Notes from the visit to the long-goods store.

The customer handles bar stock, board and profile packs. The packs are too long to turn in his aisles, so he wants an electric forklift with a seated driver under an overhead guard. It must run straight, sideways and diagonally, and turn on the spot. We expect to sell 120 trucks a year.

**Load**
- 3500 kg at a load centre of 600 mm, with 4500 mm of lift.
- Packs are up to 1.2 m deep and lie on 100 mm bearers.
- The driver must be able to pick them off the floor ahead of the truck at any fork spread.
- Fork spread is set from the seat: 650 mm or less over the outside when closed, 2500 mm or more when open.
- Tilt of at least 3° back and 1.5° forward.

**Space**
- Running sideways down an aisle, truck and 1.2 m load together may take 2600 mm from front to back.
- Width at most 3200 mm.
- The doors are 3.0 m high, and he drives through them with a long pack on the forks.
- Empty mass with battery at most 7.5 t, because of the floor.

**Duty**
- Smooth concrete, indoors and under canopies, with one 4 % ramp that is driven laden.
- Travel speed of at least 7 km/h.
- Laden lift of at least 0.12 m/s.

**Site**
- The chargers are 48 V. Batteries are changed with a hoist, so the battery must come out whole.

**Standard**
- ISO 3691-1.

# The design

## What a long pack asks of the truck

Laden, the truck weighs 6370 + 3500 = 9870 kg. Three cases size it:

- **Sideways in the aisle.** The pack must lie within the truck's own length.
- **Picking from the floor.** Spread forks can't pass down through the legs, so the mast must carry them beyond the leg tips.
- **Full reach with full load.** The load centre is then 938 mm ahead of the front axle and tips with 34.3 kN × 0.938 m = 32 kNm. The 910 kg battery, 1808 mm behind that axle, gives back 16 kNm. The rest must come from chassis, cab and drives.

## Choosing the layout

| Question | Chosen | Alternative | Why it loses |
|---|---|---|---|
| Carrying the load | Two legs, with a mast that moves out between them | Counterbalanced truck | 1400 mm is left behind the load. With the axle 400 mm behind the load's face, 3500 kg × 1000 mm stands against 7500 kg × 500 mm: 7 % margin |
| Wheels | Four steered stations, 1760 × 1810 mm apart | One drive wheel in the middle of the tail | At mid-wheelbase the support narrows from 880 to 440 mm each side |
| Mast | Three frames, 2590 mm closed | Two frames | Stroke 2250 + overlap 910 + foot 160 = 3320 mm, too high for the door |
| Reach drive | Two crossed cylinders under the battery | Straight cylinders | They need 1300 mm of stroke, and only 555 mm lies between the pins |
| Fork spread | One endless chain, a fork on each run | Two cylinders | Each needs 1120 mm of stroke, and a flow divider to keep the forks even |

With the mast in, the fork faces stand 1202 mm behind the leg tips, which is room for the pack. The reach of 1300 mm puts the backs of the forks 48 mm ahead of the tips. The lower fork hooks still pass 63 mm over the decks with the forks down.

## Wheels that turn past square

All stations steer ±110°. The 20° beyond square lets the truck steer both ways while it runs sideways.

**Front.** Each station has two tyres side by side on separate bearings, so they can roll in opposite directions as the fork turns. If the whole laden truck stood on the front axle, each tyre would carry 9870 × 9.81 / 4 = 24.2 kN, and each of its two 6310 bearings 12.1 kN. A 16B chain turns the kingpin from a gearmotor further back in the leg.

**Rear.** The 8 kW traction motor stands still on the chassis, in line with the steering axis. The gearbox turns beneath it on a slewing ring, so no motor lead twists. The tyre stands 85 mm beside that axis, so the traction motor must turn the wheel along as it steers.

| Drive | Needed | Available |
|---|---|---|
| Traction, 4 % ramp plus 2 % rolling | 9870 × 9.81 × 0.06 = 5.8 kN | 2 × 700 Nm / 0.203 m = 6.9 kN |
| Rear steering with the wheel rolling along, about 28 kN on the tyre, friction 0.7 | 0.7 × 28 × 178 / 4 = 870 Nm | 270 × 96/20 = 1296 Nm, rated 1250 |
| Front steering, full reach | 2 × 0.7 × 24.2 × 127 / 4 = 1080 Nm | 850 Nm rated, 1300 peak |

At its peak the steering chain pulls 1300 / 0.1255 = 10.4 kN, against 60 kN breaking load. A sensor counts the large sprocket's teeth, so a slack or broken chain stops the truck.

## Reaching out from under the battery

The mast rides on rollers in a channel along each leg. The load alone presses each rear roller up with 34.3 × 908 / 660 / 2 = 24 kN. The front takes about 54 kN a side, so a rocker shares it between two rollers.

Laid crosswise, the cylinders measure 1181 mm closed and need only 947 mm of stroke for 1300 mm of reach. The pair is rated at 24 kN. Moving about 6100 kg on the ramp takes 3.6 kN.

## Lifting 4500 mm below a 3 m door

A central cylinder first lifts the forks 1460 mm inside the closed mast. Clearing the decks takes 445 mm of that, so a long pack travels above the legs without raising the mast. Two side cylinders then add 2 × 1520 mm.

**Chains.** With about 1460 kg of moving parts, each main chain carries (3500 + 1460) × 9.81 / 2 = 24.3 kN. Leaf chain BL666 breaks at 146.8 kN: factor 6.0, where 5 is asked. A chain of 25.4 mm pitch with fewer plates would need 127 mm sheaves, and its front run would cut into the inner frame's ties.

**Side cylinders.** Two 63 mm bores at 185 bar give 6234 mm² × 18.5 MPa = 115 kN, about 103 after friction. The lift asks about 101. That takes 181 bar; the bias valve adds 10, so the relief at 200 leaves 9 for the hoses.

**Pump.** 0.12 m/s at the forks takes 6234 mm² × 60 mm/s = 22 l/min. At 200 bar that is 7.5 kW, from a 15 kW motor.

**Tilt.** The load turns the carriage with 34.3 × 0.798 = 27 kNm, about 29 with forks and carriage. Two cylinders 385 mm below the pivot give 44 kNm before friction.

## What each family is made of at 120 a year

This volume suits cut and welded plate. On the weldments, machining is kept to bearing seats, tracks, bores and threads.

| Pieces | Material | Process and what it asks |
|---|---|---|
| Chassis, reach carriage, lift and fork carriages | S355, mostly 15 to 60 mm | Laser or flame cut, welded; drive plates milled after welding so motor and gearbox share an axis |
| Mast rails | Rolled 25MnV channel, 160 × 56, listed as S355 | Sawn. Middle and inner rails get two bevelled lips for their outer track, then are straightened and milled |
| Decks, cab panels | S235, 10 and 4 mm | Laser cut, folded, welded |
| Hood, battery lid | DC01, 3 and 1.5 mm | Laser cut, folded |
| Load-wheel hubs, drive rims | Ductile iron | Sand cast; recesses stay as cast, seats turned |
| Chain sheaves | C45 | Turned; treads induction hardened, bearing seats then ground |
| Ring gears, steering pinions | 42CrMo4 | Hobbed |
| Pins of reach and tilt cylinders, tilt pivots and chain sheaves | 42CrMo4 | Turned |
| Fork wear pads | Phosphor bronze | Cut and drilled |
| Hose pulleys | Acetal | Turned |

Motors, gearboxes, slewing rings, cylinders, valves, tyres, chains, fork arms, seat, glass and battery are bought.

## Getting oil and current across the reach

Four hoses and one lead cross on a boom of two links, which folds flat between mast and battery. They are clamped on both sides of every pivot and flex only there. On the mast three of the hoses and the lead run over grooved pulleys; the fourth hose feeds the side cylinders. A steel duct takes the cab's leads past the front of the battery and keeps the battery from tipping forward.

## Building and servicing it

1. Weld the chassis; fit valve block and controller panel.
2. Fit wheel stations, drive units, tank and pump.
3. Pin the reach cylinders to the chassis, roll the complete lifting gear in from the leg tips, pin the rods to it and bolt in the front stops.
4. Add boom, cab, controls, hood, battery and lid.

Hatches in the cab's back and floor reach the drive beneath it. Deck covers open the steering chains. The battery rises 400 mm, clears the tail plate and leaves to the rear.

## Check against the brief

| Target | Verdict |
|---|---|
| 3500 kg at 600 mm | Not met yet: the fork arms lack their safety factor in S355, the side cylinders have little in hand, and stability at full reach and height and the carriage with spread forks are unproven |
| 4500 mm lift | Met: 1460 + 2 × 1520 |
| 100 mm bearers | Met: fork tops go down to 80 mm |
| Floor pick at any spread | Met, at full reach: fork backs 48 mm ahead of the leg tips, about 11 when tilted forward |
| Spread 650 to 2500 mm | Met: 560 to 2800, driven from the seat |
| Tilt 3° back, 1.5° forward | Met: 4° and 2° |
| All travel directions | Met: ±110° at every station; sideways asks 90°, turning on the spot about 46° |
| 2600 mm with load | Met: 2311 over the hatch screws with the forks level, about 2380 with them tilted fully back |
| Width 3200 mm | Met: 2883 over the carriage's end screws |
| 3.0 m door | Met: about 2.68 m over the lamps |
| 7.5 t | To be tested: 6370 kg is specified, not yet weighed |
| 7 km/h, 4 % ramp | Met by calculation: 8 km/h, 6.9 kN against 5.8 |
| 0.12 m/s laden | To be tested: the pump suffices by calculation, but the side cylinders have only about 2 % of force in hand, and the hose loss isn't worked out |
| 48 V, hoisted battery | Met: 48 V, 560 Ah; it rises 400 mm, and the tail plate asks 355 |
| ISO 3691-1 | Chains meet their factor; fork arms miss theirs in S355; brakes and overhead guard to be tested |
| 120 a year | Processes suit it; not costed |

Weak spots that stay open:

- **Fork arms.** At the lower pad's screw holes each bears about 180 MPa, a factor of 1.9 on S355, which yields at 335 MPa in this thickness, where 3 is needed. The order must name a grade that yields at 550 MPa or more.
- **Stability and carriage.** Before release, the tipping sum needs every mass, lifting gear included, and the carriage's bars and uprights a calculation as one frame.
- **Main lift.** Its margin is about 2 % at rated pressure. If the hoses lose more than 9 bar, the side cylinders need a larger bore, and the bias valve a higher setting to keep the free lift first.
- **Front steering.** Turning at standstill with full load and reach may need the motor's peak torque. How long it can hold 1080 Nm must be worked out.
- **Load tyres.** Their supplier must confirm the load at full reach, up to 24.2 kN each; otherwise a stronger tyre is needed.
- **Spread forks.** The controller keeps them above the legs until the mast is fully out; no mechanical stop does. That function's performance level to ISO 13849-1 must be shown, or a stop added.
- **Mast rails.** The welded lips cost straightening and milling that a rolled I profile would save.

design.py (build123d, millimetres) builds the pieces and their assembly, and ends with product, the parts list, where each made piece names the folder of its shop programs. Its other words: bodies: what moves as one, the first standing still; joins: how the copies of a body hold; joints: a tree, each at 0 in the pose drawn; loops: pins that close a linkage; couples: gears, screws, belts and cables; rolls: how it runs on the floor; cables: drawn only; order: each copy with the way it comes from, and how far; show: about six seconds of the product at work; along: threaded on before the wire is fixed; carries: the load of its use; yearly: how many are made in a year; spec: the ratings, loads, sizes and flows of such a product; drives: what moves each axis; tools: tool points with their payload; tolerances: datums, sizes and fits that matter, by piece. Part 1 of 6:

FILE: design.py
"""Electric multi-directional reach forklift, 3500 kg at 600 mm, with a three-stage mast of 4500 mm lift.

x points to the cab side, y to the tail, z up. y = 0 is the front wall of the body.
All that reaches out with the mast is drawn from the mast's front face, which stands at MAST_Y.
Plates of the weldments are drawn where they lie on the cab side; turned pieces and bought units stand on their own z axis.
"""

import functools
import math
from contextlib import contextmanager

from build123d import *


# Legs
LEG, LEG_IN, LEG_OUT, LEG_LOW = 1470, 575, 1114, 143
DECK, SKIRT, CORNER = 475, 355, 130
SKIN, SKIN_R = 10, 12
UNDER_DECK, SIDE_IN = DECK - SKIN, LEG_OUT - SKIN
NOSE_LINE = LEG_OUT - CORNER + LEG - SKIN * math.sqrt(2)  # x - y along the inside of the cut corner
RAIL_DEEP, RAIL_WALL = 160, 18
TRACK_IN, TRACK_OUT = 589, 651
TRACK_WEB, TRACK_LOW = TRACK_OUT - RAIL_WALL, UNDER_DECK - RAIL_DEEP
TRACK_MID = TRACK_LOW + RAIL_DEEP / 2
TRACK_ROOM = 1  # under the track in the cross walls' notches; the weld fills it
LEG_WALL = (600, 620)
LEG_END = -970  # front of the closed part of a leg
KINGPIN_PLATE, MOTOR_SHELF = (398, 423), (397, 412)
COVER_WIDE, COVER_END, COVER_LAP = 310, -130, 15
COVER_BARS, COVER_SCREWS = (-540, -220), (-100, 100)
HATCH_Y, HATCH_Z, HATCH_INSET = (-848, -592), (210, 336), 16
GUARD_HOLES, GUARD_SLOT = (252, 294, 336), (24, 14)
STEP_Y, STEP_Z, STEP_OUT, STEP_PLATE = (100, 415), 360, 1300, 8

# Body
BODY_OUT, BODY_IN, BODY_TOP, BODY_LONG, CLEARANCE = 1135, 596, 660, 830, 124
WALL, TAIL_Y, ARCH = 20, 790, 430
BAY_IN, BAY_OUT = BODY_IN + WALL, BODY_OUT - WALL
BULKHEAD_Y, DRIVE_PLATE = 280, (530, 560)
BAY_FLOOR = CLEARANCE + 15
BATTERY_FLOOR, BATTERY_Y, BATTERY_HALF, BATTERY_HIGH = (290, 305), (372, 784), 505, 760
PAD = 60
PADS = [(x, y) for x in (BAY_IN + PAD / 2, BAY_OUT - PAD / 2) for y in (WALL + PAD / 2, TAIL_Y - PAD / 2)]
HOOD_PAD = (800, TAIL_Y - PAD / 2)
LEG_CABLE = (683, 230)
DUCT_Y, DUCT_Z = (BATTERY_Y[0] - 62, BATTERY_Y[0] - 2), (675, 775)

# Wheel stations
FRONT_X, FRONT_Y, WHEELBASE = 880, -1230, 1810
REAR_X, REAR_Y = FRONT_X, FRONT_Y + WHEELBASE
LOAD_TYRE, DRIVE_TYRE = (356, 127, 254), (406, 178, 266.7)  # diameter, width, press-on rim
LOAD_R, DRIVE_R = LOAD_TYRE[0] / 2, DRIVE_TYRE[0] / 2
TWIN, DRIVE_OFFSET, TYRE_BAND = 71, 85, 8
BORE_TIGHT, SHAFT_TIGHT, BUSH_TIGHT = 0.02, 0.015, 0.04  # interference of outer rings (N7), inner rings (k6) and wrapped bushes
RIM_TIGHT = 0.09  # a press-on band comes undersize and grips by 0.4
ARM, CROWN, CROWN_BORE = (142, 162), (364, 384), 90
AXLE_D, CAP_CIRCLE = 50, 134
WHEEL_BEARING, KINGPIN_BEARING = (50, 110, 27), (110, 150, 25)  # 6310 and 32922
HUB_LAND = 18  # half the distance between a wheel's bearings
KINGPIN_SEATS, HOUSING_D, HOUSING_CIRCLE = (387, 416), 176, 206
STEER_CHAIN, STEER_TOOTH = (25.4, 15.88, 17, 35.4), 15  # ISO 606 16B-1: pitch, roller, width inside and outside
MOTOR_TEETH, LARGE_TEETH, STEER_CHAIN_Z, SPROCKET_RECESS = 13, 31, 444.5, (HOUSING_D + 6, 6)
SPLINES, SPLINE_D, SPLINE_WIDE = 8, 38, 6  # ISO 14, 8 x 32 x 38
HUB_SPLINE, SHAFT_SPLINE = (SPLINE_WIDE + 0.04, SPLINE_D), (SPLINE_WIDE - 0.05, SPLINE_D - 0.6)  # width and outside: its sliding fit, H11 on d10
STEER_MOTOR_Y, GEARMOTOR_CIRCLE, GEARMOTOR_FLANGE, SOCKET = -727, 178, 12, (70, -160)
SLIDE_THICK, TAKE_UP, SPROCKET_HUB, SHELF_Y = 10, 5, 30, (STEER_MOTOR_Y - 135, STEER_MOTOR_Y + 145)
SENSOR_Y, SENSOR_LONG, SENSOR_SCREWS, SENSOR_WAY = FRONT_Y + 154, 40, [(u, 0) for u in (-18, 18)], -915
SHAFT_D, KEY_WIDE, KEY_TOP = 32, 10, 19.3  # DIN 6885 key 10 x 8
MODULE, RING_TEETH, PINION_TEETH, BACKLASH = 4, 96, 20, 0.3
RING_Z, SLEW_CIRCLES = (442, 482), (170, 274)
SLEW_BORE, SLEW_D, SLEW_RECESS, MOTOR_BORE, PILOT_PLAY = 140, 300, 4, 196, 0.1  # the pilots that put gearbox and motor on one axis
PINION_AT = (REAR_X + MODULE * (RING_TEETH + PINION_TEETH) / 2 * math.cos(math.radians(56.25)), REAR_Y - MODULE * (RING_TEETH + PINION_TEETH) / 2 * math.sin(math.radians(56.25)))
MOTOR_CIRCLE, MOTOR_HIGH, BRAKE_CIRCLE, WHEEL_CIRCLE = 226, 340, 145, 130
GUARD_Z, GUARD_POSTS = (428, 431), [(x, y) for x in (675, 1090) for y in (325, 765)]
HELICAL_RATIO, BEVEL_RATIO, BEVEL_X = 3.5, 8, -50
STEER, SIDEWAYS = 110, 90  # the wheels turn past square, so that the truck steers both ways as it runs sideways

# Reach
REACH, MAST_Y = 1300, -60  # at full reach the forks' heels are 48 ahead of the legs
ROLLER_D, ROLLER_WIDE, ROLLER_SEAT = 123.4, 34, 60
REACH_ROLLERS, REACH_SIDE, REACH_BASE, REACH_TOP = (-10, 210, 760), (540, 570), (110, 135), 500
ROCKER_Y, ROCKER_HIGH, ROCKER_THICK, ROCKER_HUB, ROCKER_BUSH = sum(REACH_ROLLERS[:2]) / 2, 116, 20, (76, 30), (60, 65, 40)
ROCKER_SWING = 0.15  # degrees, until a roller meets the track's upper flange
STOP_HIGH, STOP_LONG = 30, 32
STOP_GAP = math.sqrt((ROLLER_D / 2) ** 2 - (RAIL_DEEP / 2 - RAIL_WALL - STOP_HIGH) ** 2) + STOP_LONG / 2
REACH_STOPS = (MAST_Y + REACH_ROLLERS[0] - REACH - STOP_GAP, MAST_Y + REACH_ROLLERS[-1] + STOP_GAP)
REACH_ANCHOR, REACH_LUG, REACH_LEVELS, EYE_WIDE = (547, 745), (495, 250), (161, 245), 40  # 11 between the barrels
REACH_SHUT, REACH_OPEN = (math.hypot(REACH_ANCHOR[0] + REACH_LUG[0], REACH_ANCHOR[1] - REACH_LUG[1] - MAST_Y + out) for out in (0, REACH))
REACH_STROKE = REACH_OPEN - REACH_SHUT
REACH_PORT, PORT_LEAN, PORT_LEVELS = (50, 60), 15, (-7, 21)  # beside and along the barrel from its pin, and over its axis
TEE_HALF, TEE_Y, TEE_Z, GALLERY_Y, GALLERIES = 35, (730, TAIL_Y), (162, 286), 765, (205, 245)
FEED_WAY, FEED_WAY_D, FEED_RUN, FEED_LOW, FEED_HANGERS = (315, 608), 60, (-487, 590), 218, (470, -200)
RAM_SEAT, SEAT_FRONT = (REACH_BASE[1], REACH_BASE[1] + 40), 195
ENCODER_Y, ENCODER_SCREWS, OUTLET, WIRE_HIGH = 100, (-56, 56), -25, 70
PIN_D, PIN_PLAY, PIN_HEAD = 40, 0.06, 8

# Mast
MAST_FOOT, MAST_TOP = 160, 2590
RAIL_WIDE, POCKET, STAGGER, NOTCH = 56, 40, 24, 150
OUTER = 340  # the outer faces of the three rails' webs
MIDDLE = OUTER - RAIL_WALL - POCKET
INNER = MIDDLE - RAIL_WALL - POCKET
FRONT_LINE, REAR_LINE = RAIL_DEEP / 2, RAIL_DEEP / 2 + STAGGER  # the rollers' centres
LOW_ROLLER, TOP_ROLLER = MAST_FOOT + 75, MAST_TOP - 75
STUB_D, LIP_WIDE, LIP_FOOT, LIP_BEVELS = 50, 36, MAST_FOOT + 150, (5, 10)
CHEEK, SHIM = (OUTER, OUTER + 20), 3
REACH_CHEEK = (CHEEK[1] + SHIM, CHEEK[1] + SHIM + 20)
MAST_BOLTS = [(y, z) for y in (195, 275) for z in (540, 660, 780)]
BAND = (1790, 1895)
END_STOP, END_STOP_THICK = (2556, MAST_TOP), 20
ANCHOR_TIE, HEAD = (1800, 1880), (2535, 2585)
LUG_THICK, ANCHOR_NECK, ANCHOR_EYE = 30, 25, 75
LEAF_THICK, LEAF_PIN = 3.3, 7.94  # leaf chain ISO 4347 LH1266 (BL666): pitch 19.05, lacing 6 x 6, 44.2 over the pins
ANCHOR_HEAD, ANCHOR_SLOT = (44, 19), (7, 21)  # each wide and deep
LIFT_RAM, MAIN_STROKE = (290, 260), 1520
CHAIN_X, CHAIN_R, SHEAVE_Z, SHEAVE_WIDE, SHEAVE_RIM = 150, 65, 2445, 56, 4  # the room between the rims is to ISO 4347
SHEAVE_BEARING = (40, 68, 38)  # SL04 5008
SUPPORT_RING = (SHEAVE_WIDE - SHEAVE_BEARING[2]) / 2 + 0.5
MAIN_PULLEY_Z, HOSE_GROOVES, GROOVE_WIDE, HOSE_R = 2340, (-33, -11, 11, 33), 18, 60
LIFT_HOSE, AUX_HOSE, PUMP_HOSE, SUCTION_HOSE, MAST_LEAD = 16, 13, 19, 32, 7  # DN10, DN6, DN12 and DN25
LIFT_PORTS, FREE_PORT = (530, 585), 365  # under the lowered pistons
FREE_DOWN, FREE_UP, FREE_X, CROSSHEAD_Z, PULLEY_Z = 480, 980, 59 + SHEAVE_WIDE / 2, 1630, 1785
SHELF_TOP, STEADY = 240, (1220, 1250)
MANIFOLD_X, MANIFOLD_Y, MANIFOLD_Z, PORT_X = (-CHEEK[1] - 55, -CHEEK[1]), (215, 255), (1690, 1934), -CHEEK[1] - 36
PIPE_Z, PIPE_D, PIPE_BEND, PIPE_CLAMP_Y = (1712, 1768, 1832, 1912), 14, 35, 325
FINE_PITCH, PIPE_SEAT, COUPLING_LONG, UNION_LONG = 1.5, 18, 35, 43  # DIN 2353 fittings, series 14S
RISERS = [(LIFT_HOSE, 36), (LIFT_HOSE, 14), (AUX_HOSE, -6), (AUX_HOSE, -25), (MAST_LEAD, -41)]  # size and place of the lines from hood to mast
REEVED = list(zip((AUX_HOSE, MAST_LEAD, LIFT_HOSE, AUX_HOSE), HOSE_GROOVES))  # and of those over the pulleys
RISER_CLAMP, GROOVE_CLAMP, CLAMP_THICK, SQUEEZE = (106, 26), (98, 22), 20, 0.5  # between the screws, and deep
RISER_CLAMPS, POST_CLAMP_Z, TURN_CLAMPS, CARRIAGE_CLAMP_Z = (1290, 1540), 2150, (690, 735), 1040
STRAPS, STRAP_TURN = (960, 1300), 40

# The folding boom that takes these lines across the reach; its head is on the mast
BOOM_FOOT, BOOM_ELBOW, BOOM_HEAD = (-400, 335), (550, 305), (-310, 332)
LINK_WIDE, LINK_THICK, LINK_EYE, LINK_COLLAR, LINK_BUSH, LINK_SPIGOT = 26, 25, 54, 3, (30, 34), 25
LINK_LEVELS = (1005, 1005 + LINK_THICK + LINK_COLLAR)
LINK_PLAY = 1.3  # under each pivot's washer, as the links' plate is left as rolled; their weight keeps them on the collars
BOOM_POST_X, BOOM_POST_Y, BOOM_BOLT_Z, BOOM_SET = (-540, -440), (353, 365), 808, 8
BOOM_CLAMP_X, BOOM_CLAMP_Y, LINK_CLAMPS, ELBOW_CLAMP, BOOM_TAB = -515, 190, (130, 150), 310, (30, 10)
ELBOW_LOOP, BOOM_BEND = (480, 292), 62

# Lift carriage, wide carriage and forks
ROLLER_PLATE = (INNER - RAIL_WALL - POCKET - 25, INNER - RAIL_WALL - POCKET)
CARRIAGE_Z, CARRIAGE_ROLLERS, BEAM_Y = (SHELF_TOP + FREE_DOWN, 1620), (790, 1510), (-45, -5)
TILT_X, TILT_PIVOT, TILT_FOOT, TILT_BACK, TILT_RANGE = 490, (-10, 1580), (-105, 1195), (140, 1195), (-4, 2)
CLEVIS, BOSS_WIDE, SIDE_PLATE, SMALL_PIN, LUG_GAP, LUG_TOP = 80, 77, 25, 30, 46, 1240
CARRIAGE_HALF, BAR_Y, UPRIGHT_Y = 1430, (-150, -90), (-120, -95)
LOWER_BAR, UPPER_BAR, SECOND_BAR = (1058, 1153), (1474, 1571), (1397, 1474)
CAP_Z = (1637, 1657)
SPREAD_CHAIN, TOOTH_WIDE, SMALL_TEETH = (19.05, 12.07, 11.7, 20), 11, 15  # ISO 606 12B-1
CHAIN_PITCH, CHAIN_ROLLER = SPREAD_CHAIN[:2]
SPREAD_X, SPREAD_Y, SPREAD_Z = 141.5 * CHAIN_PITCH / 2, -134, 1317
CLAMP_X, CLAMP_WIDE, COMB_THICK, COMB_SCREWS = 9 * CHAIN_PITCH, 54, 10, [(u, 24) for u in (-13, 13)]
FORK_X, FORK_WIDE, FORK_THICK, FORK_LONG, FORK_Z, FORK_TOP = 245, 150, 50, 1200, 560, 1630
HOOK_WIDE, HOOK_PLAY = 200, 10
LIP_PLAY = 0.9  # behind the upper bar; pads and bars are left as rolled
PAD_THICK, TOP_PAD_THICK, PAD_SCREWS, PAD_WEAR, SLIDE_PLAY = 8, 6, (-35, 35), 1.5, 0.1
FORK_BACK = BAR_Y[0] - PAD_THICK - SLIDE_PLAY
FORK_PADS = (1100, 1530)
SPREAD_LEAST, SPREAD_MOST = 560, 2800  # over the forks' outer faces
SPREAD_RATIO = SMALL_TEETH * CHAIN_PITCH / 360  # mm of each fork to a degree of the motor
SAE_A = (82.55, 106.4)  # spigot and bolts of the two-bolt flange on pump and hydraulic motor

# Cab
CAB_X, CAB_Y, CAB_TOP, PANEL = (611, 1315), (-15, 835), 2546, 4
ROOM_X, ROOM_Y = (CAB_X[0] + PANEL, CAB_X[1] - PANEL), (CAB_Y[0] + PANEL, CAB_Y[1] - PANEL)
CAB_BASE, WELL_Z, FLOOR_Z, SEAT_Z, DASH_Z = BODY_TOP + 8, 778, 900, 1200, 1496
WELL_X, SEAT_BOX_Y = 1140, 426
ROOF_RISE, ROOF_R = 44, 2800
ROOF_SLOPE = math.degrees(math.atan(2 * ROOF_RISE / (ROOM_Y[1] - ROOM_Y[0])))
POST, POST_TOP, SEAL = (60, 50), 2495, 20
POSTS = [(ROOM_X[1] - POST[0], ROOM_Y[0]), (ROOM_X[1] - POST[0], ROOM_Y[1] - POST[1]), (ROOM_X[0], ROOM_Y[1] - POST[1]), (ROOM_X[0], 140)]
WINDOW_Z = (1548, 2462)
LAMPS, LAMP_RISER, LAMP_LEAD = [(668, 22, 0), (1270, 92, 90), (1265, 790, 180), (1265, 620, 90)], (645, 204), 29
SEAT_X, SEAT_BACK, SEAT_BOLTS = 1025, 685, [(x, y) for x in (-140, 140) for y in (470, 700)]
CONTROLS, DASH_X = {"handle": (705, 270), "stop": (705, 430), "key": (705, 520)}, 785
COLUMN_AT, COLUMN_Z, CONSOLE_AT, CAB_FAN_AT, TAB = (1155, 160), 1540, (780, 24), (712, 715), (170, 70, 6)
BEAM_THICK, SLAT, SLATS = 12, (15, 42), (810, 920, 1030)
BACK_HATCH, FLOOR_HATCH, HATCH_LAP, HATCH_SHEET = ((735, 1095), (730, 1150)), ((900, 1100), (250, 400)), 20, 3
PEDALS, PEDAL_BOX = {"brake": (1030, 130), "accelerator": (890, 130)}, (46, 56, 45)  # the driver's right is -x
RAIL_TUBE, GRAB_Y, GRAB_Z, HIP_ENDS = 22, 15, (1535, 1907), ((500, 1150), (812, 1290))

# Hood, hydraulics and electrics
HOOD_TOP, HOOD_SHEET, HOOD_SEAM, SEAM_STRIP = 1448, 3, (867, 845), 6
HOOD_SIDE = [(BODY_OUT + 3, BODY_TOP), (1040, 1397), (886, HOOD_TOP)]
VENT, FAN_HOLES = (701, 1355), 105
DOOR_SCREWS = [(883, 700), (867, 1300)]
LID_TOP, LID_SHEET, LID_SCREWS = 1175, 1.5, [(x, 630) for x in (-500, -170, 170, 500)]
TANK_X, TANK_Y, TANK_Z, TANK_FEET = (714, 1110), (32, 268), (BAY_FLOOR + 12, 600), (790, 1034)
TANK_MID, TANK_LID = sum(TANK_Y) / 2, TANK_Z[1] + 8
PUMP_X, PUMP_SHELF, PUMP_BOLTS, MOUNT_HIGH = 918, 808, 184, 15
FILTER_AT, BREATHER_AT, DRAIN_AT = (750, 215), (1084, TANK_MID), (sum(TANK_X) / 2, TANK_MID)
TANK_COVER, GASKET = 170, 2
VALVE_AT, VALVE_BOLTS, VALVE_PORTS = (760, 350), [(-95, 0), (95, 0)], 308
RETURN_X, RETURN_Y, RETURN_Z = 697, 262, 620  # the elbows of the return hose
PANEL_X, PANEL_Y, PANEL_Z = BAY_IN + 10, (90, 725), (580, 1420)
PANEL_BOLTS = [(y, 615) for y in (130, 230, 500, 680)]
CABLE_WAY, HOSE_WAY, LOOM_WAY = (590, 1125), (BOOM_POST_Y[0] - LIFT_HOSE / 2, 1125), (sum(DUCT_Y) / 2, sum(DUCT_Z) / 2)
HOOD_WAYS = [CABLE_WAY, HOSE_WAY, LOOM_WAY]
LEG_WAY, SEAT_WAY, SEAT_RISER, SUCTION_WAY = 36, 32, (710, 640), 40
WAY_D, UNIONS = 90, [(460, 918), (495, 918)]
UNITS = {  # places on the panel, size across, high and deep
    "inverter": ([(y, 1305) for y in (195, 408, 620)], (190, 200, 85)),
    "steering drive": ([(y, 1000) for y in (175, 330, 485, 640)], (130, 130, 50)),
    "controller": ([(180, 845)], (160, 120, 45)),
    "converter": ([(345, 845)], (130, 120, 60)),
    "contactor": ([(610, 845)], (70, 120, 62)),
    "main fuse": ([(688, 845)], (46, 120, 55)),
    "steering fuse": ([(470, 1135)], (46, 110, 40)),
    "control fuse": ([(520, 720)], (46, 110, 40)),
    "horn": ([(160, 722)], (90, 120, 45)),
}
BOARD, BOARD_AT, BOARD_HOLES, STANDOFF, HEADER_HIGH = (150, 150, 1.6), (492, 855), (140, 140), 10, 12
BOARD_PLUGS = {"supply": (52, -58), "controller": (4, -58), "contactor": (-40, -58), "brake right": (-58, -58), "fan": (56, 58), "seat": (38, 58), "stop": (4, 58), "brake left": (-58, 58)}

# Materials and finishes. The cut edges of all metal plate and sheet are broken 0.3 to 0.5 with a flap wheel, before bending, welding and coating.
S235, S355, DC01, C45, CRMO = "mild steel S235", "structural steel S355", "steel DC01", "steel C45", "alloy steel 42CrMo4"
IRON = "ductile iron"
LIGHT, GREY, DARK, ORANGE, BLACK = "#76818c paint", "#5d6b78 paint", "#48515b paint", "#f8481a paint", "#17181a paint"
ZINC, STEEL, ALUMINIUM, RUBBER, PLASTIC = "zinc steel", "steel", "aluminium", "black rubber", "black plastic"

X, Y, Z = Vector(1, 0, 0), Vector(0, 1, 0), Vector(0, 0, 1)
CUT, KEEP = Mode.SUBTRACT, Mode.INTERSECT
PITCHES = {4: 0.7, 5: 0.8, 6: 1, 8: 1.25, 10: 1.5, 12: 1.75, 16: 2, 20: 2.5}
CLEAR = {4: 4.5, 5: 5.5, 6: 6.6, 8: 9, 10: 11, 12: 13.5, 16: 17.5, 20: 22}


# ---------------------------------------------------------------- Features
# An outline is a list of corners (u, v) or (u, v, radius). Across "x" these are (y, z), across "y" (x, z), across "z" (x, y).

def across(axis, at):
    return {"x": Plane(X * at, Y, X), "y": Plane(Y * at, X, -Y), "z": Plane(Z * at, X, Z)}[axis]


def along(axis):
    return {"x": X, "y": Y, "z": Z}[axis]


def aim(point, z_way, x_way=None):
    return Plane(origin=Vector(point), x_dir=x_way, z_dir=z_way).location


def rounded_path(corners, closed=True):
    """Lines and tangent arcs through the corners."""
    points, stops = [Vector(*c[:2]) for c in corners], []
    for k, (here, corner) in enumerate(zip(points, corners)):
        if len(corner) < 3 or not corner[2]:
            stops.append((here, None, here))
            continue
        back, on = (points[k - 1] - here).normalized(), (points[(k + 1) % len(points)] - here).normalized()
        half, radius = math.acos(back.dot(on)) / 2, corner[2]
        stops.append((here + back * radius / math.tan(half), here + (back + on).normalized() * radius * (1 / math.sin(half) - 1), here + on * radius / math.tan(half)))
    edges = []
    for k, (first, middle, last) in enumerate(stops):
        if middle is not None:
            edges.append(Edge.make_three_point_arc(first, middle, last))
        following = stops[(k + 1) % len(stops)][0]
        if (closed or k < len(stops) - 1) and (following - last).length > 1e-6:
            edges.append(Edge.make_line(last, following))
    return Wire(edges)


def rect(us, vs, radius=0):
    return [(us[0], vs[0], radius), (us[1], vs[0], radius), (us[1], vs[1], radius), (us[0], vs[1], radius)]


def about(middle, size):
    return (middle - size / 2, middle + size / 2)


def widened(span, by):
    return (span[0] - by, span[1] + by)


def both_sides(half):
    """An outline that is symmetric about u = 0, from its half."""
    return half + [(-c[0], *c[1:]) for c in reversed(half)]


def both_faces(half):
    """An outline that is symmetric about v = 0, from its half."""
    return half + [(c[0], -c[1], *c[2:]) for c in reversed(half)]


def circle_of(d, count, start=0, centre=(0, 0)):
    return [(centre[0] + d / 2 * math.cos(math.radians(start + 360 * k / count)), centre[1] + d / 2 * math.sin(math.radians(start + 360 * k / count))) for k in range(count)]


def grid(us, vs):
    return [(u, v) for u in us for v in vs]


def plate(axis, span, outline, mode=Mode.ADD, inset=0):
    """Extrudes an outline over the span."""
    wire = outline if isinstance(outline, Wire) else rounded_path(outline)
    sketch = Face(wire.offset_2d(-inset) if inset else wire)
    extrude(across(axis, span[0]) * sketch, span[1] - span[0], dir=along(axis), mode=mode)


def block(xs, ys, zs, mode=Mode.ADD, radius=0):
    plate("z", zs, rect(xs, ys, radius), mode)


def rods(axis, span, d, spots=((0, 0),), mode=Mode.ADD):
    sketch = [across(axis, span[0]) * Face(Wire.make_circle(d / 2, Plane((*spot, 0)))) for spot in spots]
    extrude(sketch, span[1] - span[0], dir=along(axis), mode=mode)


def holes(axis, span, d, spots=((0, 0),)):
    rods(axis, span, d, spots, CUT)


def sunk_holes(axis, span, size, spots, deeper=0):
    """Clearance holes, countersunk for ISO 10642 at the span's start."""
    holes(axis, span, CLEAR[size], spots)
    inward = along(axis) * math.copysign(1, span[1] - span[0])
    add([Solid.make_cone(1.12 * size + deeper, size / 2, 0.62 * size + deeper, Plane(across(axis, span[0]).from_local_coords(spot), z_dir=inward)) for spot in spots], mode=CUT)


def slots(axis, span, size, spots):
    for u, v in spots:
        plate(axis, span, rect(about(u, size[0]), about(v, size[1]), min(size) / 2), CUT)


def folded(axis, span, line, thick, radius, mode=Mode.ADD):
    """Bent sheet: one face follows the line, and the metal lies to its right."""
    points, near, far = [Vector(*p) for p in line], [], []
    ways = [(b - a).normalized() for a, b in zip(points, points[1:])]
    for point, before, after in zip(points, ways[:1] + ways, ways + ways[-1:]):
        other = point + (before + after).cross(Z) * thick / (1 + before.dot(after))
        turn = before.cross(after).Z
        near.append((point.X, point.Y, (radius + thick * (turn < 0)) * (abs(turn) > 1e-9)))
        far.append((other.X, other.Y, (radius + thick * (turn > 0)) * (abs(turn) > 1e-9)))
    plate(axis, span, near + far[::-1], mode)


def turned(profile, mode=Mode.ADD):
    """Revolves a half section about z. Corners are (diameter, z), (diameter, z, chamfer) or (diameter, z, 0, radius)."""
    points, corners = [Vector(c[0] / 2, c[1]) for c in profile], []
    for k, (here, corner) in enumerate(zip(points, profile)):
        ends = [here + (other - here).normalized() * corner[2] for other in (points[k - 1], points[(k + 1) % len(points)])] if len(corner) == 3 else [here]
        corners += [(end.X, end.Y, *corner[3:]) for end in ends]
    revolve(Plane.XZ * Face(rounded_path(corners)), Axis.Z, mode=mode)


def sleeve(bore, outside, span, edge=0.5):
    turned([(bore, span[0], edge), (outside, span[0], edge), (outside, span[1], edge), (bore, span[1], edge)])


def pipe(line, d, wall, radius, plane):
    """A tube bent in one plane."""
    path = plane * rounded_path([line[0], *[(*p, radius) for p in line[1:-1]], line[-1]], closed=False)
    start = Plane(path @ 0, z_dir=path % 0)
    sweep(Face(Wire.make_circle(d / 2, start), [Wire.make_circle(d / 2 - wall, start)]), path)


def other_hand(part):
    with BuildPart() as mirrored:
        add(part)
        mirror(about=Plane.YZ, mode=Mode.REPLACE)
    return mirrored.part


def polar(radius, angle):
    return Vector(radius * math.cos(angle), radius * math.sin(angle))


def pitch_radius(teeth, chain=SPREAD_CHAIN):
    return chain[0] / 2 / math.sin(math.pi / teeth)


def sprocket_outline(teeth, chain=SPREAD_CHAIN):
    """Roller seats and straight flanks, with a gap on +x."""
    pitch, seat, half, edges = pitch_radius(teeth, chain), chain[1] / 2 + 0.1, math.pi / teeth, []
    for k in range(teeth):
        angle = 2 * half * k
        first, middle, last = (polar(pitch, angle) + polar(seat, angle + math.radians(turn)) for turn in (240, 180, 120))
        tips = [polar(pitch + 5 * chain[0] / CHAIN_PITCH, angle + half + side * 0.9 / pitch) for side in (-1, 1)]
        following = polar(pitch, angle + 2 * half) + polar(seat, angle + 2 * half + math.radians(240))
        edges += [Edge.make_three_point_arc(first, middle, last), Edge.make_line(last, tips[0]), Edge.make_line(*tips), Edge.make_line(tips[1], following)]
    return Wire(edges)


def gear_outline(teeth):
    """Involute teeth of 20 degrees, with a tooth on +x."""
    pitch = MODULE * teeth / 2
    base, tip, root = pitch * math.cos(math.radians(20)), pitch + MODULE, pitch - 1.25 * MODULE
    involute = lambda radius: math.tan(math.acos(base / radius)) - math.acos(base / radius)
    half = lambda radius: (math.pi * MODULE / 2 - BACKLASH) / 2 / pitch + involute(pitch) - involute(radius)
    low, step, edges = max(base + 0.05, root + 1.3), 2 * math.pi / teeth, []
    radii, blend = [low + (tip - low) * k / 4 for k in range(5)], [(root + up, (half(low) * low + out) / (root + up)) for up, out in ((0, 1.35), (0.4, 0.55), (0.9, 0.19))]
    for angle in (step * k for k in range(teeth)):
        rising, falling = ([polar(r, angle + side * half(r)) for r in radii[::-side]] for side in (-1, 1))
        before, after = ([polar(r, angle + side * a) for r, a in blend[::-side]] for side in (-1, 1))
        edges += [Edge.make_spline(before + rising[:1]), Edge.make_spline(rising), Edge.make_three_point_arc(rising[-1], polar(tip, angle), falling[0]),
                  Edge.make_spline(falling), Edge.make_spline(falling[-1:] + after), Edge.make_line(after[-1], polar(root, angle + step - blend[0][1]))]
    return Wire(edges)


def roller_chain(first, second, distance, chain=SPREAD_CHAIN):
    """An endless chain round sprockets of these teeth, the first at the origin and the second on +x."""
    (pitch, roller, inside, wide), radii = chain, [pitch_radius(teeth, chain) for teeth in (first, second)]
    wrap, waist, eye = math.acos((radii[0] - radii[1]) / distance), 5 * pitch / CHAIN_PITCH, 8 * pitch / CHAIN_PITCH
    seats = lambda teeth, half: [2 * math.pi * k / teeth for k in range(-teeth, teeth) if abs(2 * math.pi * k / teeth) <= half + math.pi / teeth]
    wheels = [[polar(radii[0], math.pi + a) for a in seats(first, math.pi - wrap)], [X * distance + polar(radii[1], a) for a in seats(second, wrap)]]
    pins = []
    for wheel, other in (wheels, wheels[::-1]):
        links = round((other[0] - wheel[-1]).length / pitch)
        pins += wheel + [wheel[-1] + (other[0] - wheel[-1]) * (k / links) for k in range(1, links)]
    waists = [((a + b) / 2, (b - a).normalized().cross(Z)) for a, b in zip(pins[-1:] + pins, pins)]
    rims = [Wire([Edge.make_three_point_arc(a + m * side * waist, pin + (m + n).normalized() * side * eye, b + n * side * waist) for pin, (a, m), (b, n) in zip(pins, waists, waists[1:] + waists[:1])]) for side in (1, -1)]
    links = Face(rims[0], rims[1:])
    extrude([Pos(0, 0, z) * links for z in (-wide / 2, inside / 2)], (wide - inside) / 2, dir=Z)
    rods("z", about(0, inside), roller, [(p.X, p.Y) for p in pins])


def spline_outline(size=HUB_SPLINE):
    """Straight-sided splines on a core of SHAFT_D."""
    half, tip = size[0] / 2, size[1] / 2
    tooth = [Vector(corner) for corner in both_faces([(SHAFT_D / 2 - 1, -half), (tip - 0.5, -half), (tip, 0.5 - half)])]
    return [(p.X, p.Y) for k in range(SPLINES) for p in (corner.rotate(Axis.Z, 360 * k / SPLINES) for corner in tooth)]


def keyed_bore(span):
    holes("z", span, SHAFT_D)
    block((0, KEY_TOP), about(0, KEY_WIDE), span, CUT)


def keyed_shaft(span, key):
    rods("z", span, SHAFT_D)
    block((0, KEY_TOP - 0.3), about(0, KEY_WIDE), key)


def output_shaft(collar, face, hub, splined=False):
    """A motor's shaft along z, with a shoulder for a hub of that length, and a tapped end just short of the hub's face."""
    turned([(0, -59.9), (40, -59.9), (40, -45.1), (SHAFT_D, -45.1), (SHAFT_D, collar), (42, collar), (42, face - hub), (SHAFT_D - 0.04, face - hub), (SHAFT_D - 0.04, face - 0.3, 1), (0, face - 0.3)])
    if splined:
        plate("z", (face - hub, face - 2), spline_outline(SHAFT_SPLINE))
    else:
        block((0, KEY_TOP - 0.3), about(0, KEY_WIDE - 0.03), (face - hub, face - 2))
    holes("z", (face - 20, face), 8)


def locked_pin(d, length):
    """A pin under z = 0 whose head takes a locking screw on +x."""
    turned([(0, -length), (d - PIN_PLAY, -length, 1), (d - PIN_PLAY, 0), (d + 40, 0), (d + 40, PIN_HEAD, 1), (0, PIN_HEAD)])
    holes("z", (0, PIN_HEAD), CLEAR[8], [(d / 2 + 11, 0)])


def pin_seat(axis, span, d, spot, lock=(0, 1)):
    """A reamed hole for a pin, and the tapped one for its locking screw."""
    holes(axis, span, d, [spot])
    holes(axis, span, 8, [(spot[0] + lock[0] * (d / 2 + 11), spot[1] + lock[1] * (d / 2 + 11))])


def ram_barrel(bore, outside, rod, span, stroke):
    """A cylinder's tube along z with a gland of 30 and room for a piston of 40 and its stroke."""
    rods("z", span, outside)
    holes("z", (span[1] - 70 - stroke, span[1] - 30), bore)
    holes("z", (span[1] - 30, span[1]), rod + 0.1)


def oil_room(d, span, outside, ports):
    """The room under a lift cylinder's piston, and its ports toward +y."""
    holes("z", span, d)
    holes("y", (0, outside / 2), 10, ports)


def ram_rod(bore, rod, barrel_end, stroke, out, end):
    piston = barrel_end - 70 - stroke + out
    rods("z", (piston, piston + 40), bore - 0.1)
    rods("z", (piston + 40, end), rod)


def tyre(d, wide, rim):
    half = [(wide / 2 - 2, rim / 2 + TYRE_BAND), (wide / 2 - 9, d / 2, 9)]
    revolve(Plane.XZ * Face(rounded_path([(c[1], c[0], *c[2:]) for c in both_sides(half)])), Axis.Z)


def bearing_ring(size, outer):
    bore, outside, wide = size
    middle = (bore + outside) / 2
    sleeve(*((middle + 0.05, outside) if outer else (bore, middle - 0.05)), (0, wide), 0.6)


# ---------------------------------------------------------------- The list of pieces

PIECES = {}


def piece(**entry):
    def listed(function):
        maker = functools.cache(function)
        maker.title = function.__name__[5:].replace("_", " ").capitalize()
        PIECES[maker.title] = entry if "bought" in entry else {"folder": function.__name__[5:], **entry}
        return maker
    return listed


def made(material, finish, **more):
    return piece(material=material, finish=finish, **more)


def bought(name, finish, kg, **more):
    return piece(bought=name, finish=finish, grams=round(kg * 1000), **more)


def tapped(axis, span, size, spots=((0, 0),), male=False, pitch=None):
    """The threads of a bought unit."""
    return [{"male": male, "d": size, "pitch": pitch or PITCHES[size], "from": list(across(axis, span[0]).from_local_coords(s)), "to": list(across(axis, span[1]).from_local_coords(s))} for s in spots]


# Screws are grade 10.9, set with threadlocker.
SCREW_NAMES = {"ISO4762": "Cap screw", "ISO4017": "Bolt", "ISO10642": "Countersunk screw", "ISO7380": "Button screw"}
SCREW_HEADS = {4: (7, 7, 2.8, 2.2), 5: (8.5, 8, 3.5, 2.75), 6: (10, 10, 4, 3.3), 8: (13, 13, 5.3, 4.4), 10: (16, 16, 6.4, 5.5), 12: (18, 18, 7.5, 6.6), 16: (24, 24, 10, 8.8), 20: (30, 30, 12.5, 11)}


@functools.cache
def make_screw(standard, size, length):
    cap, flats, hexagon, dome = SCREW_HEADS[size]
    with BuildPart() as screw:
        shank = [(0, -length), (size, -length, 0.6)]
        if standard == "ISO4017":
            turned(shank + [(size, 0), (0, 0)])
            plate("z", (0, hexagon), circle_of(flats / math.cos(math.pi / 6), 6))
        else:
            head = {"ISO4762": [(size, 0), (cap, 0), (cap, size, size / 10), (0, size)],
                    "ISO7380": [(size, 0), (1.75 * size, 0), (1.75 * size, 0.15 * dome), (1.4 * size, 0.7 * dome), (0.8 * size, dome), (0, dome)],
                    "ISO10642": [(size, -0.62 * size), (2.24 * size, 0), (0, 0)]}[standard]
            turned(shank + head)
            plate("z", (head[-1][1] - 0.4 * size, head[-1][1]), circle_of(0.72 * size, 6), CUT)
    return screw.part


NUT_HIGH = 14.8


def nut(size, high, collar=0):
    """A hexagon nut; a collar holds a nylon insert."""
    flats = SCREW_HEADS[size][1]
    with BuildPart() as part:
        plate("z", (0, high), circle_of(flats / math.cos(math.pi / 6), 6))
        if collar:
            rods("z", (high, high + collar), 0.85 * flats)
        holes("z", (0, high + collar), size)
    return part.part


@piece(bought="ISO4032 M16")
def make_anchor_nut():  # class 10
    return nut(16, NUT_HIGH)


@piece(bought="ISO7040 M16")
def make_idler_nut():
    return nut(16, NUT_HIGH, 4.8)


@piece(bought="ISO7040 M10")
def make_lamp_nut():
    return nut(10, 8.4, 3)


@piece(bought="ISO7089 M12")
def make_slide_washer():
    with BuildPart() as washer:
        sleeve(13, 24, (0, 2.5), 0.2)
    return washer.part


# ---------------------------------------------------------------- Chassis

def cover_outline():
    sides, front = about(FRONT_X, COVER_WIDE), FRONT_Y - COVER_WIDE / 2
    return [(sides[0], front, COVER_WIDE / 2), (sides[1], front, COVER_WIDE / 2), (sides[1], COVER_END, 60), (sides[0], COVER_END, 60)]


HATCH_SCREWS = grid((HATCH_Y[0] + HATCH_INSET, HATCH_Y[1] - HATCH_INSET), (HATCH_Z[0] + HATCH_INSET, HATCH_Z[1] - HATCH_INSET))
HOUSING_SCREWS = circle_of(HOUSING_CIRCLE, 6)
GEARMOTOR_SCREWS, SLIDE_BOLTS = circle_of(GEARMOTOR_CIRCLE, 4), grid((-115, 115), (-90, 90))
STOP_BOLT_X = TRACK_IN + 21
TANK_BOLTS, TEE_SCREWS = grid(TANK_FEET, about(TANK_MID, 160)), [(0, z) for z in widened(TEE_Z, -12)]


@made(S235, GREY)
def make_deck_left():
    flat_end, side = LEG_OUT - SKIN - SKIN_R, (SIDE_IN, LEG_OUT)
    with BuildPart() as deck:
        folded("y", (-LEG, 0), [(LEG_IN, DECK), (LEG_OUT, DECK), (LEG_OUT, LEG_LOW)], SKIN, SKIN_R)
        plate("z", (0, DECK), [(TRACK_WEB, -LEG), (TRACK_WEB, SKIN - LEG), (NOSE_LINE + SKIN - LEG, SKIN - LEG, SKIN_R), (flat_end, flat_end - NOSE_LINE),
                               (flat_end, CORNER + 6 - LEG), (LEG_OUT, CORNER + 6 - LEG), (LEG_OUT, -LEG)], CUT)
        plate("x", side, [(-LEG, SKIRT), (LEG_END - 60, SKIRT, 15), (LEG_END, LEG_LOW), (-LEG, LEG_LOW)], CUT)  # wheel arch
        plate("z", (UNDER_DECK, DECK), cover_outline(), CUT)
        plate("x", side, rect(HATCH_Y, HATCH_Z, 6), CUT)
        plate("x", side, rect((-1264, -1182), (391, 427), 8), CUT)  # lashing slot
        slots("x", side, GUARD_SLOT, [(-927, z) for z in GUARD_HOLES])
    return deck.part


@made(S235, GREY)
def make_deck_right():
    return other_hand(make_deck_left())


@made(S235, GREY)
def make_nose_left():
    front = (-LEG, SKIN - LEG)
    with BuildPart() as nose:
        folded("z", (165, DECK), [(LEG_OUT - 2, CORNER - 2 - LEG), (LEG_OUT - CORNER, -LEG), (TRACK_WEB, -LEG)], SKIN, SKIN_R)
        plate("y", (-LEG, CORNER + 20 - LEG), [(712, 165), (756, SKIRT, 20), (BODY_OUT, SKIRT), (BODY_OUT, 165)], CUT)
        plate("y", front, rect((775, 855), (390, 428), 8), CUT)  # lashing slot
        slots("y", front, GUARD_SLOT, [(692, z) for z in GUARD_HOLES])
    return nose.part


@made(S235, GREY)
def make_nose_right():
    return other_hand(make_nose_left())


@made(S355, GREY)
def make_reach_track():
    with BuildPart() as track:
        plate("y", (SKIN - LEG, TAIL_Y), rect((TRACK_IN, TRACK_OUT), (TRACK_LOW, UNDER_DECK)))
        plate("y", (SKIN - LEG, TAIL_Y), rect((TRACK_IN, TRACK_WEB), (TRACK_LOW + RAIL_WALL, UNDER_DECK - RAIL_WALL)), CUT)
        holes("z", (TRACK_LOW, UNDER_DECK), CLEAR[12], [(STOP_BOLT_X, REACH_STOPS[0])])
    return track.part


@made(S355, GREY)
def make_reach_stop():
    with BuildPart() as stop:
        block(about(0, 2 * (STOP_BOLT_X - TRACK_IN)), about(0, STOP_LONG), (0, STOP_HIGH))
        holes("z", (0, STOP_HIGH), 12)
    return stop.part


@made(S355, GREY)
def make_leg_wall():
    with BuildPart() as wall:
        plate("x", LEG_WALL, [(LEG_END - 75, TRACK_LOW), (LEG_END - 10, LEG_LOW), (-40, LEG_LOW), (0, CLEARANCE), (TAIL_Y, CLEARANCE), (TAIL_Y, TRACK_LOW)])
    return wall.part


@made(S355, GREY)
def make_leg_floor():
    with BuildPart() as floor:
        block((LEG_WALL[1], SIDE_IN), (LEG_END, 0), (LEG_LOW, LEG_LOW + 15))
        holes("z", (LEG_LOW, LEG_LOW + 15), 20, [(FRONT_X, -60)])  # drain
    return floor.part


@made(S355, GREY)
def make_leg_bulkhead():
    with BuildPart() as bulkhead:
        plate("y", (LEG_END, LEG_END + 15), [(LEG_WALL[1], LEG_LOW + 15), (SIDE_IN, LEG_LOW + 15), (SIDE_IN, KINGPIN_PLATE[0]), (TRACK_OUT, KINGPIN_PLATE[0]), (TRACK_OUT, TRACK_LOW), (LEG_WALL[1], TRACK_LOW)])
    return bulkhead.part


@made(S355, GREY)
def make_kingpin_plate():
    front, rear = SKIN - LEG, SHELF_Y[0]
    with BuildPart() as part:
        plate("z", KINGPIN_PLATE, [(TRACK_OUT, front), (760, front), (760, front + 45, 15), (870, front + 45, 15), (870, front), (NOSE_LINE + front, front, SKIN_R), (SIDE_IN, SIDE_IN - NOSE_LINE),
                                   (SIDE_IN, -1278), (SIDE_IN - 45, -1278, 15), (SIDE_IN - 45, -1168, 15), (SIDE_IN, -1168), (SIDE_IN, rear), (TRACK_OUT, rear)])
        holes("z", KINGPIN_PLATE, HOUSING_D + 0.5, [(FRONT_X, FRONT_Y)])
        holes("z", KINGPIN_PLATE, CLEAR[10], [(FRONT_X + u, FRONT_Y + v) for u, v in HOUSING_SCREWS])
        holes("z", KINGPIN_PLATE, 6, [(FRONT_X + u, SENSOR_Y + v) for u, v in SENSOR_SCREWS])
        holes("z", KINGPIN_PLATE, 20, [(FRONT_X, SENSOR_WAY)])
    return part.part


@made(S355, GREY)
def make_motor_shelf():  # lies lower than the kingpin plate, so that the motor's slide passes under the chain
    with BuildPart() as shelf:
        block((TRACK_OUT, SIDE_IN), SHELF_Y, MOTOR_SHELF)
        holes("z", MOTOR_SHELF, 202 + 2 * TAKE_UP, [(FRONT_X, STEER_MOTOR_Y)])
        holes("z", MOTOR_SHELF, 12, [(FRONT_X + u, STEER_MOTOR_Y + v) for u, v in SLIDE_BOLTS])
    return shelf.part


@made(S235, GREY)
def make_cover_bar():
    with BuildPart() as bar:
        block(about(0, COVER_WIDE + 60), (-20, 20), (-12, 0))
        holes("z", (-12, 0), 8, [(u, 0) for u in COVER_SCREWS])
    return bar.part


@made(S235, GREY)
def make_cover_ledge():
    with BuildPart() as ledge:
        block((-70, 70), about(FRONT_Y - COVER_WIDE / 2 - 10, 44), (-12, 0))
    return ledge.part


@made(S235, GREY)
def make_side_ledge():
    with BuildPart() as ledge:
        block(about(0, 4 * COVER_LAP), (FRONT_Y, COVER_BARS[0] - 30), (-12, 0))
    return ledge.part


@made(S235, GREY)
def make_deck_cover():
    with BuildPart() as cover:
        plate("z", (UNDER_DECK, DECK), cover_outline(), inset=1.5)
        sunk_holes("z", (DECK, UNDER_DECK), 8, grid([FRONT_X + u for u in COVER_SCREWS], COVER_BARS))
    return cover.part


@made(S235, GREY)
def make_hatch_bar():
    with BuildPart() as bar:
        plate("x", (SIDE_IN - 12, SIDE_IN), rect((-25, 25), (HATCH_Z[0] - 25, HATCH_Z[1] + 25)))
        holes("x", (SIDE_IN - 12, SIDE_IN), 6, [(0, z) for _, z in HATCH_SCREWS[:2]])
    return bar.part

@made(S235, GREY)
def make_hatch():
    with BuildPart() as hatch:
        plate("x", (SIDE_IN, LEG_OUT), rect(HATCH_Y, HATCH_Z, 6), inset=1)
        sunk_holes("x", (LEG_OUT, SIDE_IN), 6, HATCH_SCREWS)
    return hatch.part


def cross_wall(top, inner):
    """A wall across one bay, notched for the reach track."""
    low = TRACK_LOW - TRACK_ROOM
    return [(LEG_WALL[1], CLEARANCE), (BAY_OUT, CLEARANCE), (BAY_OUT, top), (inner, top), (inner, UNDER_DECK), (TRACK_OUT, UNDER_DECK), (TRACK_OUT, low), (LEG_WALL[1], low)]


@made(S355, GREY)
def make_front_wall():
    with BuildPart() as wall:
        plate("y", (0, WALL), cross_wall(BODY_TOP, BODY_IN))
        holes("y", (0, WALL), LEG_WAY, [LEG_CABLE])
    return wall.part


@made(S355, GREY)
def make_bay_bulkhead():
    with BuildPart() as wall:
        plate("y", (BULKHEAD_Y, BULKHEAD_Y + WALL), cross_wall(DRIVE_PLATE[0], BAY_IN))
    return wall.part


@made(S355, GREY)
def make_bay_floor():
    with BuildPart() as floor:
        block((LEG_WALL[1], BAY_OUT), (WALL, BULKHEAD_Y), (CLEARANCE, BAY_FLOOR))
        holes("z", (CLEARANCE, BAY_FLOOR), CLEAR[10], TANK_BOLTS)
        holes("z", (CLEARANCE, BAY_FLOOR), 50, [DRAIN_AT])
    return floor.part


@made(S355, GREY)
def make_side_wall():
    with BuildPart() as wall:
        plate("x", (BAY_OUT, BODY_OUT), [(0, CLEARANCE), (387, CLEARANCE, 20), (490, ARCH, 20), (BODY_LONG, ARCH), (BODY_LONG, BODY_TOP), (0, BODY_TOP)])
        holes("x", (BAY_OUT, BODY_OUT), 16, [(371, z) for z in GUARD_HOLES])
    return wall.part


@made(S355, GREY)
def make_well_wall():
    with BuildPart() as wall:
        plate("x", (BODY_IN, BAY_IN), rect((WALL, TAIL_Y), (UNDER_DECK, BODY_TOP)))
        holes("x", (BODY_IN, BAY_IN), 10, PANEL_BOLTS)
        holes("x", (BODY_IN, BAY_IN), FEED_WAY_D, [FEED_WAY])
    return wall.part


@made(S355, GREY)
def make_tail_plate():
    with BuildPart() as tail:
        plate("y", (TAIL_Y, BODY_LONG), both_sides([(TRACK_OUT, CLEARANCE - 4, 30), (TRACK_OUT + 20, ARCH, 30), (BAY_OUT, ARCH), (BAY_OUT, BODY_TOP)]))
        holes("y", (BODY_LONG - 20, BODY_LONG), 8, LID_SCREWS)
        holes("y", (TAIL_Y, TAIL_Y + 22), 8, TEE_SCREWS)
    return tail.part


@made(S355, GREY)
def make_drive_plate_left():
    centre = (REAR_X, REAR_Y)
    with BuildPart() as part:
        block((BAY_IN, BAY_OUT), (BULKHEAD_Y, TAIL_Y), DRIVE_PLATE)
        holes("z", DRIVE_PLATE, MOTOR_BORE, [centre])
        holes("z", (DRIVE_PLATE[0], DRIVE_PLATE[0] + SLEW_RECESS), SLEW_D + PILOT_PLAY, [centre])
        holes("z", DRIVE_PLATE, 90, [PINION_AT])
        holes("z", DRIVE_PLATE, CLEAR[12], circle_of(SLEW_CIRCLES[1], 6, 30, centre))
        holes("z", DRIVE_PLATE, 10, circle_of(MOTOR_CIRCLE, 4, 45, centre) + circle_of(GEARMOTOR_CIRCLE, 4, 0, PINION_AT))
        holes("z", DRIVE_PLATE, 8, [(VALVE_AT[0] + u, VALVE_AT[1] + v) for u, v in VALVE_BOLTS])
    return part.part


@made(S355, GREY)
def make_drive_plate_right():
    return other_hand(make_drive_plate_left())


@made(S355, GREY)
def make_battery_floor():
    with BuildPart() as floor:
        block((-LEG_WALL[0], LEG_WALL[0]), (BATTERY_Y[0] - 10, TAIL_Y), BATTERY_FLOOR)
        for side in (1, -1):
            pin_seat("z", BATTERY_FLOOR, PIN_D, (side * REACH_ANCHOR[0], REACH_ANCHOR[1]), (0, -1))
    return floor.part


@made(S235, GREY)
def make_battery_guide():
    with BuildPart() as guide:
        block((-10, 10), (-120, 120), (0, 40))
    return guide.part


@made(S235, GREY)
def make_battery_stop():
    with BuildPart() as stop:
        plate("y", (BATTERY_Y[0] - 10, BATTERY_Y[0] - 2), rect((-450, 450), (BATTERY_FLOOR[1], BATTERY_FLOOR[1] + 80)))
    return stop.part


@made(S355, GREY)
def make_loom_duct():  # takes the cab's leads past the battery, and keeps the battery from tipping forward
    xs = (6 - BODY_IN, CAB_X[0] - 6)
    with BuildPart() as duct:
        plate("x", xs, rect(DUCT_Y, DUCT_Z))
        plate("x", xs, rect(DUCT_Y, DUCT_Z), CUT, 4)
    return duct.part


@made(S355, GREY)
def make_duct_bracket():
    with BuildPart() as bracket:
        plate("y", (DUCT_Y[1] - WALL, DUCT_Y[1]), [(BODY_IN, BODY_TOP - 95), (BODY_IN, BODY_TOP), (BODY_IN - 12, DUCT_Z[0]), (BODY_IN - 70, DUCT_Z[0]), (BODY_IN - 20, BODY_TOP - 95)])
    return bracket.part


@made(S355, GREY)
def make_anchor_lug():
    span, (x, y) = (REACH_BASE[1] - 15, REACH_BASE[1]), (c - 45 for c in REACH_ANCHOR)
    with BuildPart() as lug:
        plate("z", span, [(LEG_WALL[0], TAIL_Y), (x, TAIL_Y), (x, y, 45), (LEG_WALL[0], y)])
        holes("z", span, PIN_D, [REACH_ANCHOR])
    return lug.part


@made(S355, GREY)
def make_mount_pad():  # welded from below
    with BuildPart() as pad:
        block(about(0, PAD), about(0, PAD), (-20, 0))
        holes("z", (-20, 0), 12)
    return pad.part


@made(S235, GREY)
def make_step():
    with BuildPart() as step:
        block((BODY_OUT, STEP_OUT), widened(STEP_Y, -STEP_PLATE), (STEP_Z, STEP_Z + STEP_PLATE))
    return step.part


@made(S235, GREY)
def make_step_side():
    top = BODY_TOP - 4
    with BuildPart() as side:
        plate("y", (0, STEP_PLATE), [(BODY_OUT, STEP_Z), (STEP_OUT, STEP_Z), (STEP_OUT + 26, (STEP_Z + top) / 2, 750), (STEP_OUT, top), (BODY_OUT, top)])
    return side.part


@made(S235, GREY)
def make_feed_hanger():  # both reach feeds lie in it, one on the other, clear of the barrel that swings beneath
    half, floor = PUMP_HOSE / 2 + 0.5, BATTERY_FLOOR[0]
    with BuildPart() as hanger:
        plate("y", about(0, 12), [(half, floor), (half, FEED_LOW, half), (-half, FEED_LOW, half), (-half, floor - 26), (-half - 12, floor - 26),
                                  (-half - 12, FEED_LOW - 8, 18), (half + 12, FEED_LOW - 8, 18), (half + 12, floor)])
    return hanger.part


# ---------------------------------------------------------------- Load wheel station, drawn about its kingpin

CAP_SCREWS = circle_of(CAP_CIRCLE, 4, 45)
SPROCKET_SCREWS, SPROCKET_DOWELS = circle_of(80, 4, 45), circle_of(80, 4)
SPROCKET_Z, JOURNAL = about(STEER_CHAIN_Z, STEER_TOOTH), KINGPIN_BEARING[0] + SHAFT_TIGHT
KINGPIN_TOP = SPROCKET_Z[0] + SPROCKET_RECESS[1]


@made(S355, GREY)
def make_fork_crown():
    with BuildPart() as crown:
        block((-ARM[0], ARM[0]), (-108, 108), CROWN)
        holes("z", CROWN, CROWN_BORE + 0.4)
    return crown.part


@made(S355, GREY)
def make_fork_arm():
    with BuildPart() as arm:
        plate("x", ARM, both_sides([(72, LOAD_R - 86, 70), (114, 345), (114, CROWN[1])]))
        holes("x", ARM, AXLE_D, [(0, LOAD_R)])
        holes("x", ARM, 8, [(u, LOAD_R + v) for u, v in CAP_SCREWS])
    return arm.part


@made(S355, STEEL)
def make_kingpin():  # its spigot ends inside the crown, so the weld stays clear of the tyres
    foot, top, spigot, collar = CROWN[0] + 8, KINGPIN_TOP, CROWN_BORE - 0.1, KINGPIN_BEARING[0] + 12
    with BuildPart() as pin:
        turned([(0, foot), (spigot, foot, 1), (spigot, CROWN[1]), (collar, CROWN[1]), (collar, KINGPIN_SEATS[0]), (JOURNAL, KINGPIN_SEATS[0]), (JOURNAL, top, 1), (0, top)])
        holes("z", (top - 24, top), 10, SPROCKET_SCREWS)
        holes("z", (top - 16, top), 10, SPROCKET_DOWELS)
    return pin.part


@made(C45, "blackened steel")
def make_kingpin_housing():
    low, top, seat = KINGPIN_PLATE[0] - 12, KINGPIN_SEATS[1] + KINGPIN_BEARING[2], KINGPIN_BEARING[1] - BORE_TIGHT
    shoulder, flange, land = (KINGPIN_SEATS[0] + KINGPIN_BEARING[2], KINGPIN_SEATS[1]), HOUSING_CIRCLE + 28, KINGPIN_BEARING[1] - 10
    with BuildPart() as housing:
        turned([(seat, low, 1), (flange, low, 1), (flange, KINGPIN_PLATE[0]), (HOUSING_D, KINGPIN_PLATE[0]), (HOUSING_D, top, 1), (seat, top, 1),
                (seat, shoulder[1]), (land, shoulder[1]), (land, shoulder[0]), (seat, shoulder[0])])
        holes("z", (low, KINGPIN_PLATE[0]), 10, HOUSING_SCREWS)
    return housing.part


@bought("taper roller bearing 32922, 110 x 150 x 25, greased, with Nilos ring", STEEL, 0.75)
def make_kingpin_bearing_cone():
    with BuildPart() as ring:
        bearing_ring(KINGPIN_BEARING, False)
    return ring.part


@bought("taper roller bearing 32922, 110 x 150 x 25, greased, with Nilos ring", STEEL, 0.5)
def make_kingpin_bearing_cup():
    with BuildPart() as ring:
        bearing_ring(KINGPIN_BEARING, True)
    return ring.part


@made(S355, ZINC)
def make_kingpin_spacer():  # parted off to fit, so that the seated sprocket preloads the bearings by 0.05
    span = (KINGPIN_SEATS[1] + KINGPIN_BEARING[2], KINGPIN_TOP)
    with BuildPart() as spacer:
        rods("z", span, KINGPIN_BEARING[0] + 14)
        holes("z", span, KINGPIN_BEARING[0] + 0.4)
    return spacer.part


@made(C45, "blackened steel")
def make_steering_sprocket():  # its rim reaches down round the kingpin's housing
    with BuildPart() as sprocket:
        plate("z", SPROCKET_Z, sprocket_outline(LARGE_TEETH, STEER_CHAIN))
        holes("z", (SPROCKET_Z[0], KINGPIN_TOP), SPROCKET_RECESS[0])
        sunk_holes("z", SPROCKET_Z[::-1], 10, SPROCKET_SCREWS)
        holes("z", SPROCKET_Z, 10, SPROCKET_DOWELS)
        holes("z", SPROCKET_Z, CLEAR[6], circle_of(HOUSING_CIRCLE + 2, 4, 45))  # it is held by these for milling
    return sprocket.part


@made(C45, "blackened steel")
def make_motor_sprocket():  # splines bear 72 MPa at the motor's peak
    span = (STEER_TOOTH / 2 - SPROCKET_HUB, STEER_TOOTH / 2)
    with BuildPart() as sprocket:
        plate("z", about(0, STEER_TOOTH), sprocket_outline(MOTOR_TEETH, STEER_CHAIN))
        turned([(0, span[0]), (58, span[0]), (58, -span[1], 0, 0.5), (62, -span[1]), (62, 0), (0, 0)])
        holes("z", span, SHAFT_D)
        plate("z", span, spline_outline(), CUT)
    return sprocket.part


@bought("gear tooth sensor, two Hall channels, 24 V", PLASTIC, 0.08)
def make_tooth_sensor():  # counts the steering sprocket's teeth, so that a slack or broken chain stops the truck
    with BuildPart() as sensor:
        block((-26, 26), (-10, 10), (0, 5), radius=8)
        block((-9, 9), about(0, SENSOR_LONG), (0, SPROCKET_Z[1] - KINGPIN_PLATE[1]), radius=3)
        holes("z", (0, 5), CLEAR[6], SENSOR_SCREWS)
    return sensor.part


@piece(bought="ISO2338 10x24")
def make_dowel():
    with BuildPart() as dowel:
        turned([(0, 0), (10, 0, 0.8), (10, 24, 0.8), (0, 24)])
    return dowel.part


@made(C45, "blackened steel")
def make_drive_sprocket():
    with BuildPart() as sprocket:
        plate("z", about(0, TOOTH_WIDE), sprocket_outline(SMALL_TEETH))
        rods("z", (TOOTH_WIDE / 2 - SPROCKET_HUB, -TOOTH_WIDE / 2), 58)
        keyed_bore((TOOTH_WIDE / 2 - SPROCKET_HUB, TOOTH_WIDE / 2))
    return sprocket.part


@bought("roller chain 16B-1, endless, 62 links, 60 kN", "blackened steel", 4.3, material=C45)
def make_steering_chain():  # pulls 6.8 kN, and 10.4 at the peak
    with BuildPart() as chain:
        roller_chain(LARGE_TEETH, MOTOR_TEETH, STEER_MOTOR_Y - FRONT_Y, STEER_CHAIN)
    return chain.part


def gearmotor(long, flange_holes):
    """A planetary gearmotor behind its flange, whose face is z = 0."""
    rods("z", (-GEARMOTOR_FLANGE, 0), 200)
    turned([(0, -GEARMOTOR_FLANGE), (150, -GEARMOTOR_FLANGE), (150, -95, 4), (128, -95), (128, -205), (140, -205), (140, -225), (110, -225), (110, -long, 6), (0, -long)])
    block((-24, 24), (55, SOCKET[0]), about(SOCKET[1], 50))
    holes("z", (-GEARMOTOR_FLANGE, 0), flange_holes, GEARMOTOR_SCREWS)
    holes("z", (-60, 0), SHAFT_D + 0.1)
    holes("z", (-60, -45), 40.1)


FRONT_GEARMOTOR = "geared servo motor 48 V 0.8 kW, planetary 160:1, 380 Nm, splined shaft, with brake and absolute encoder"
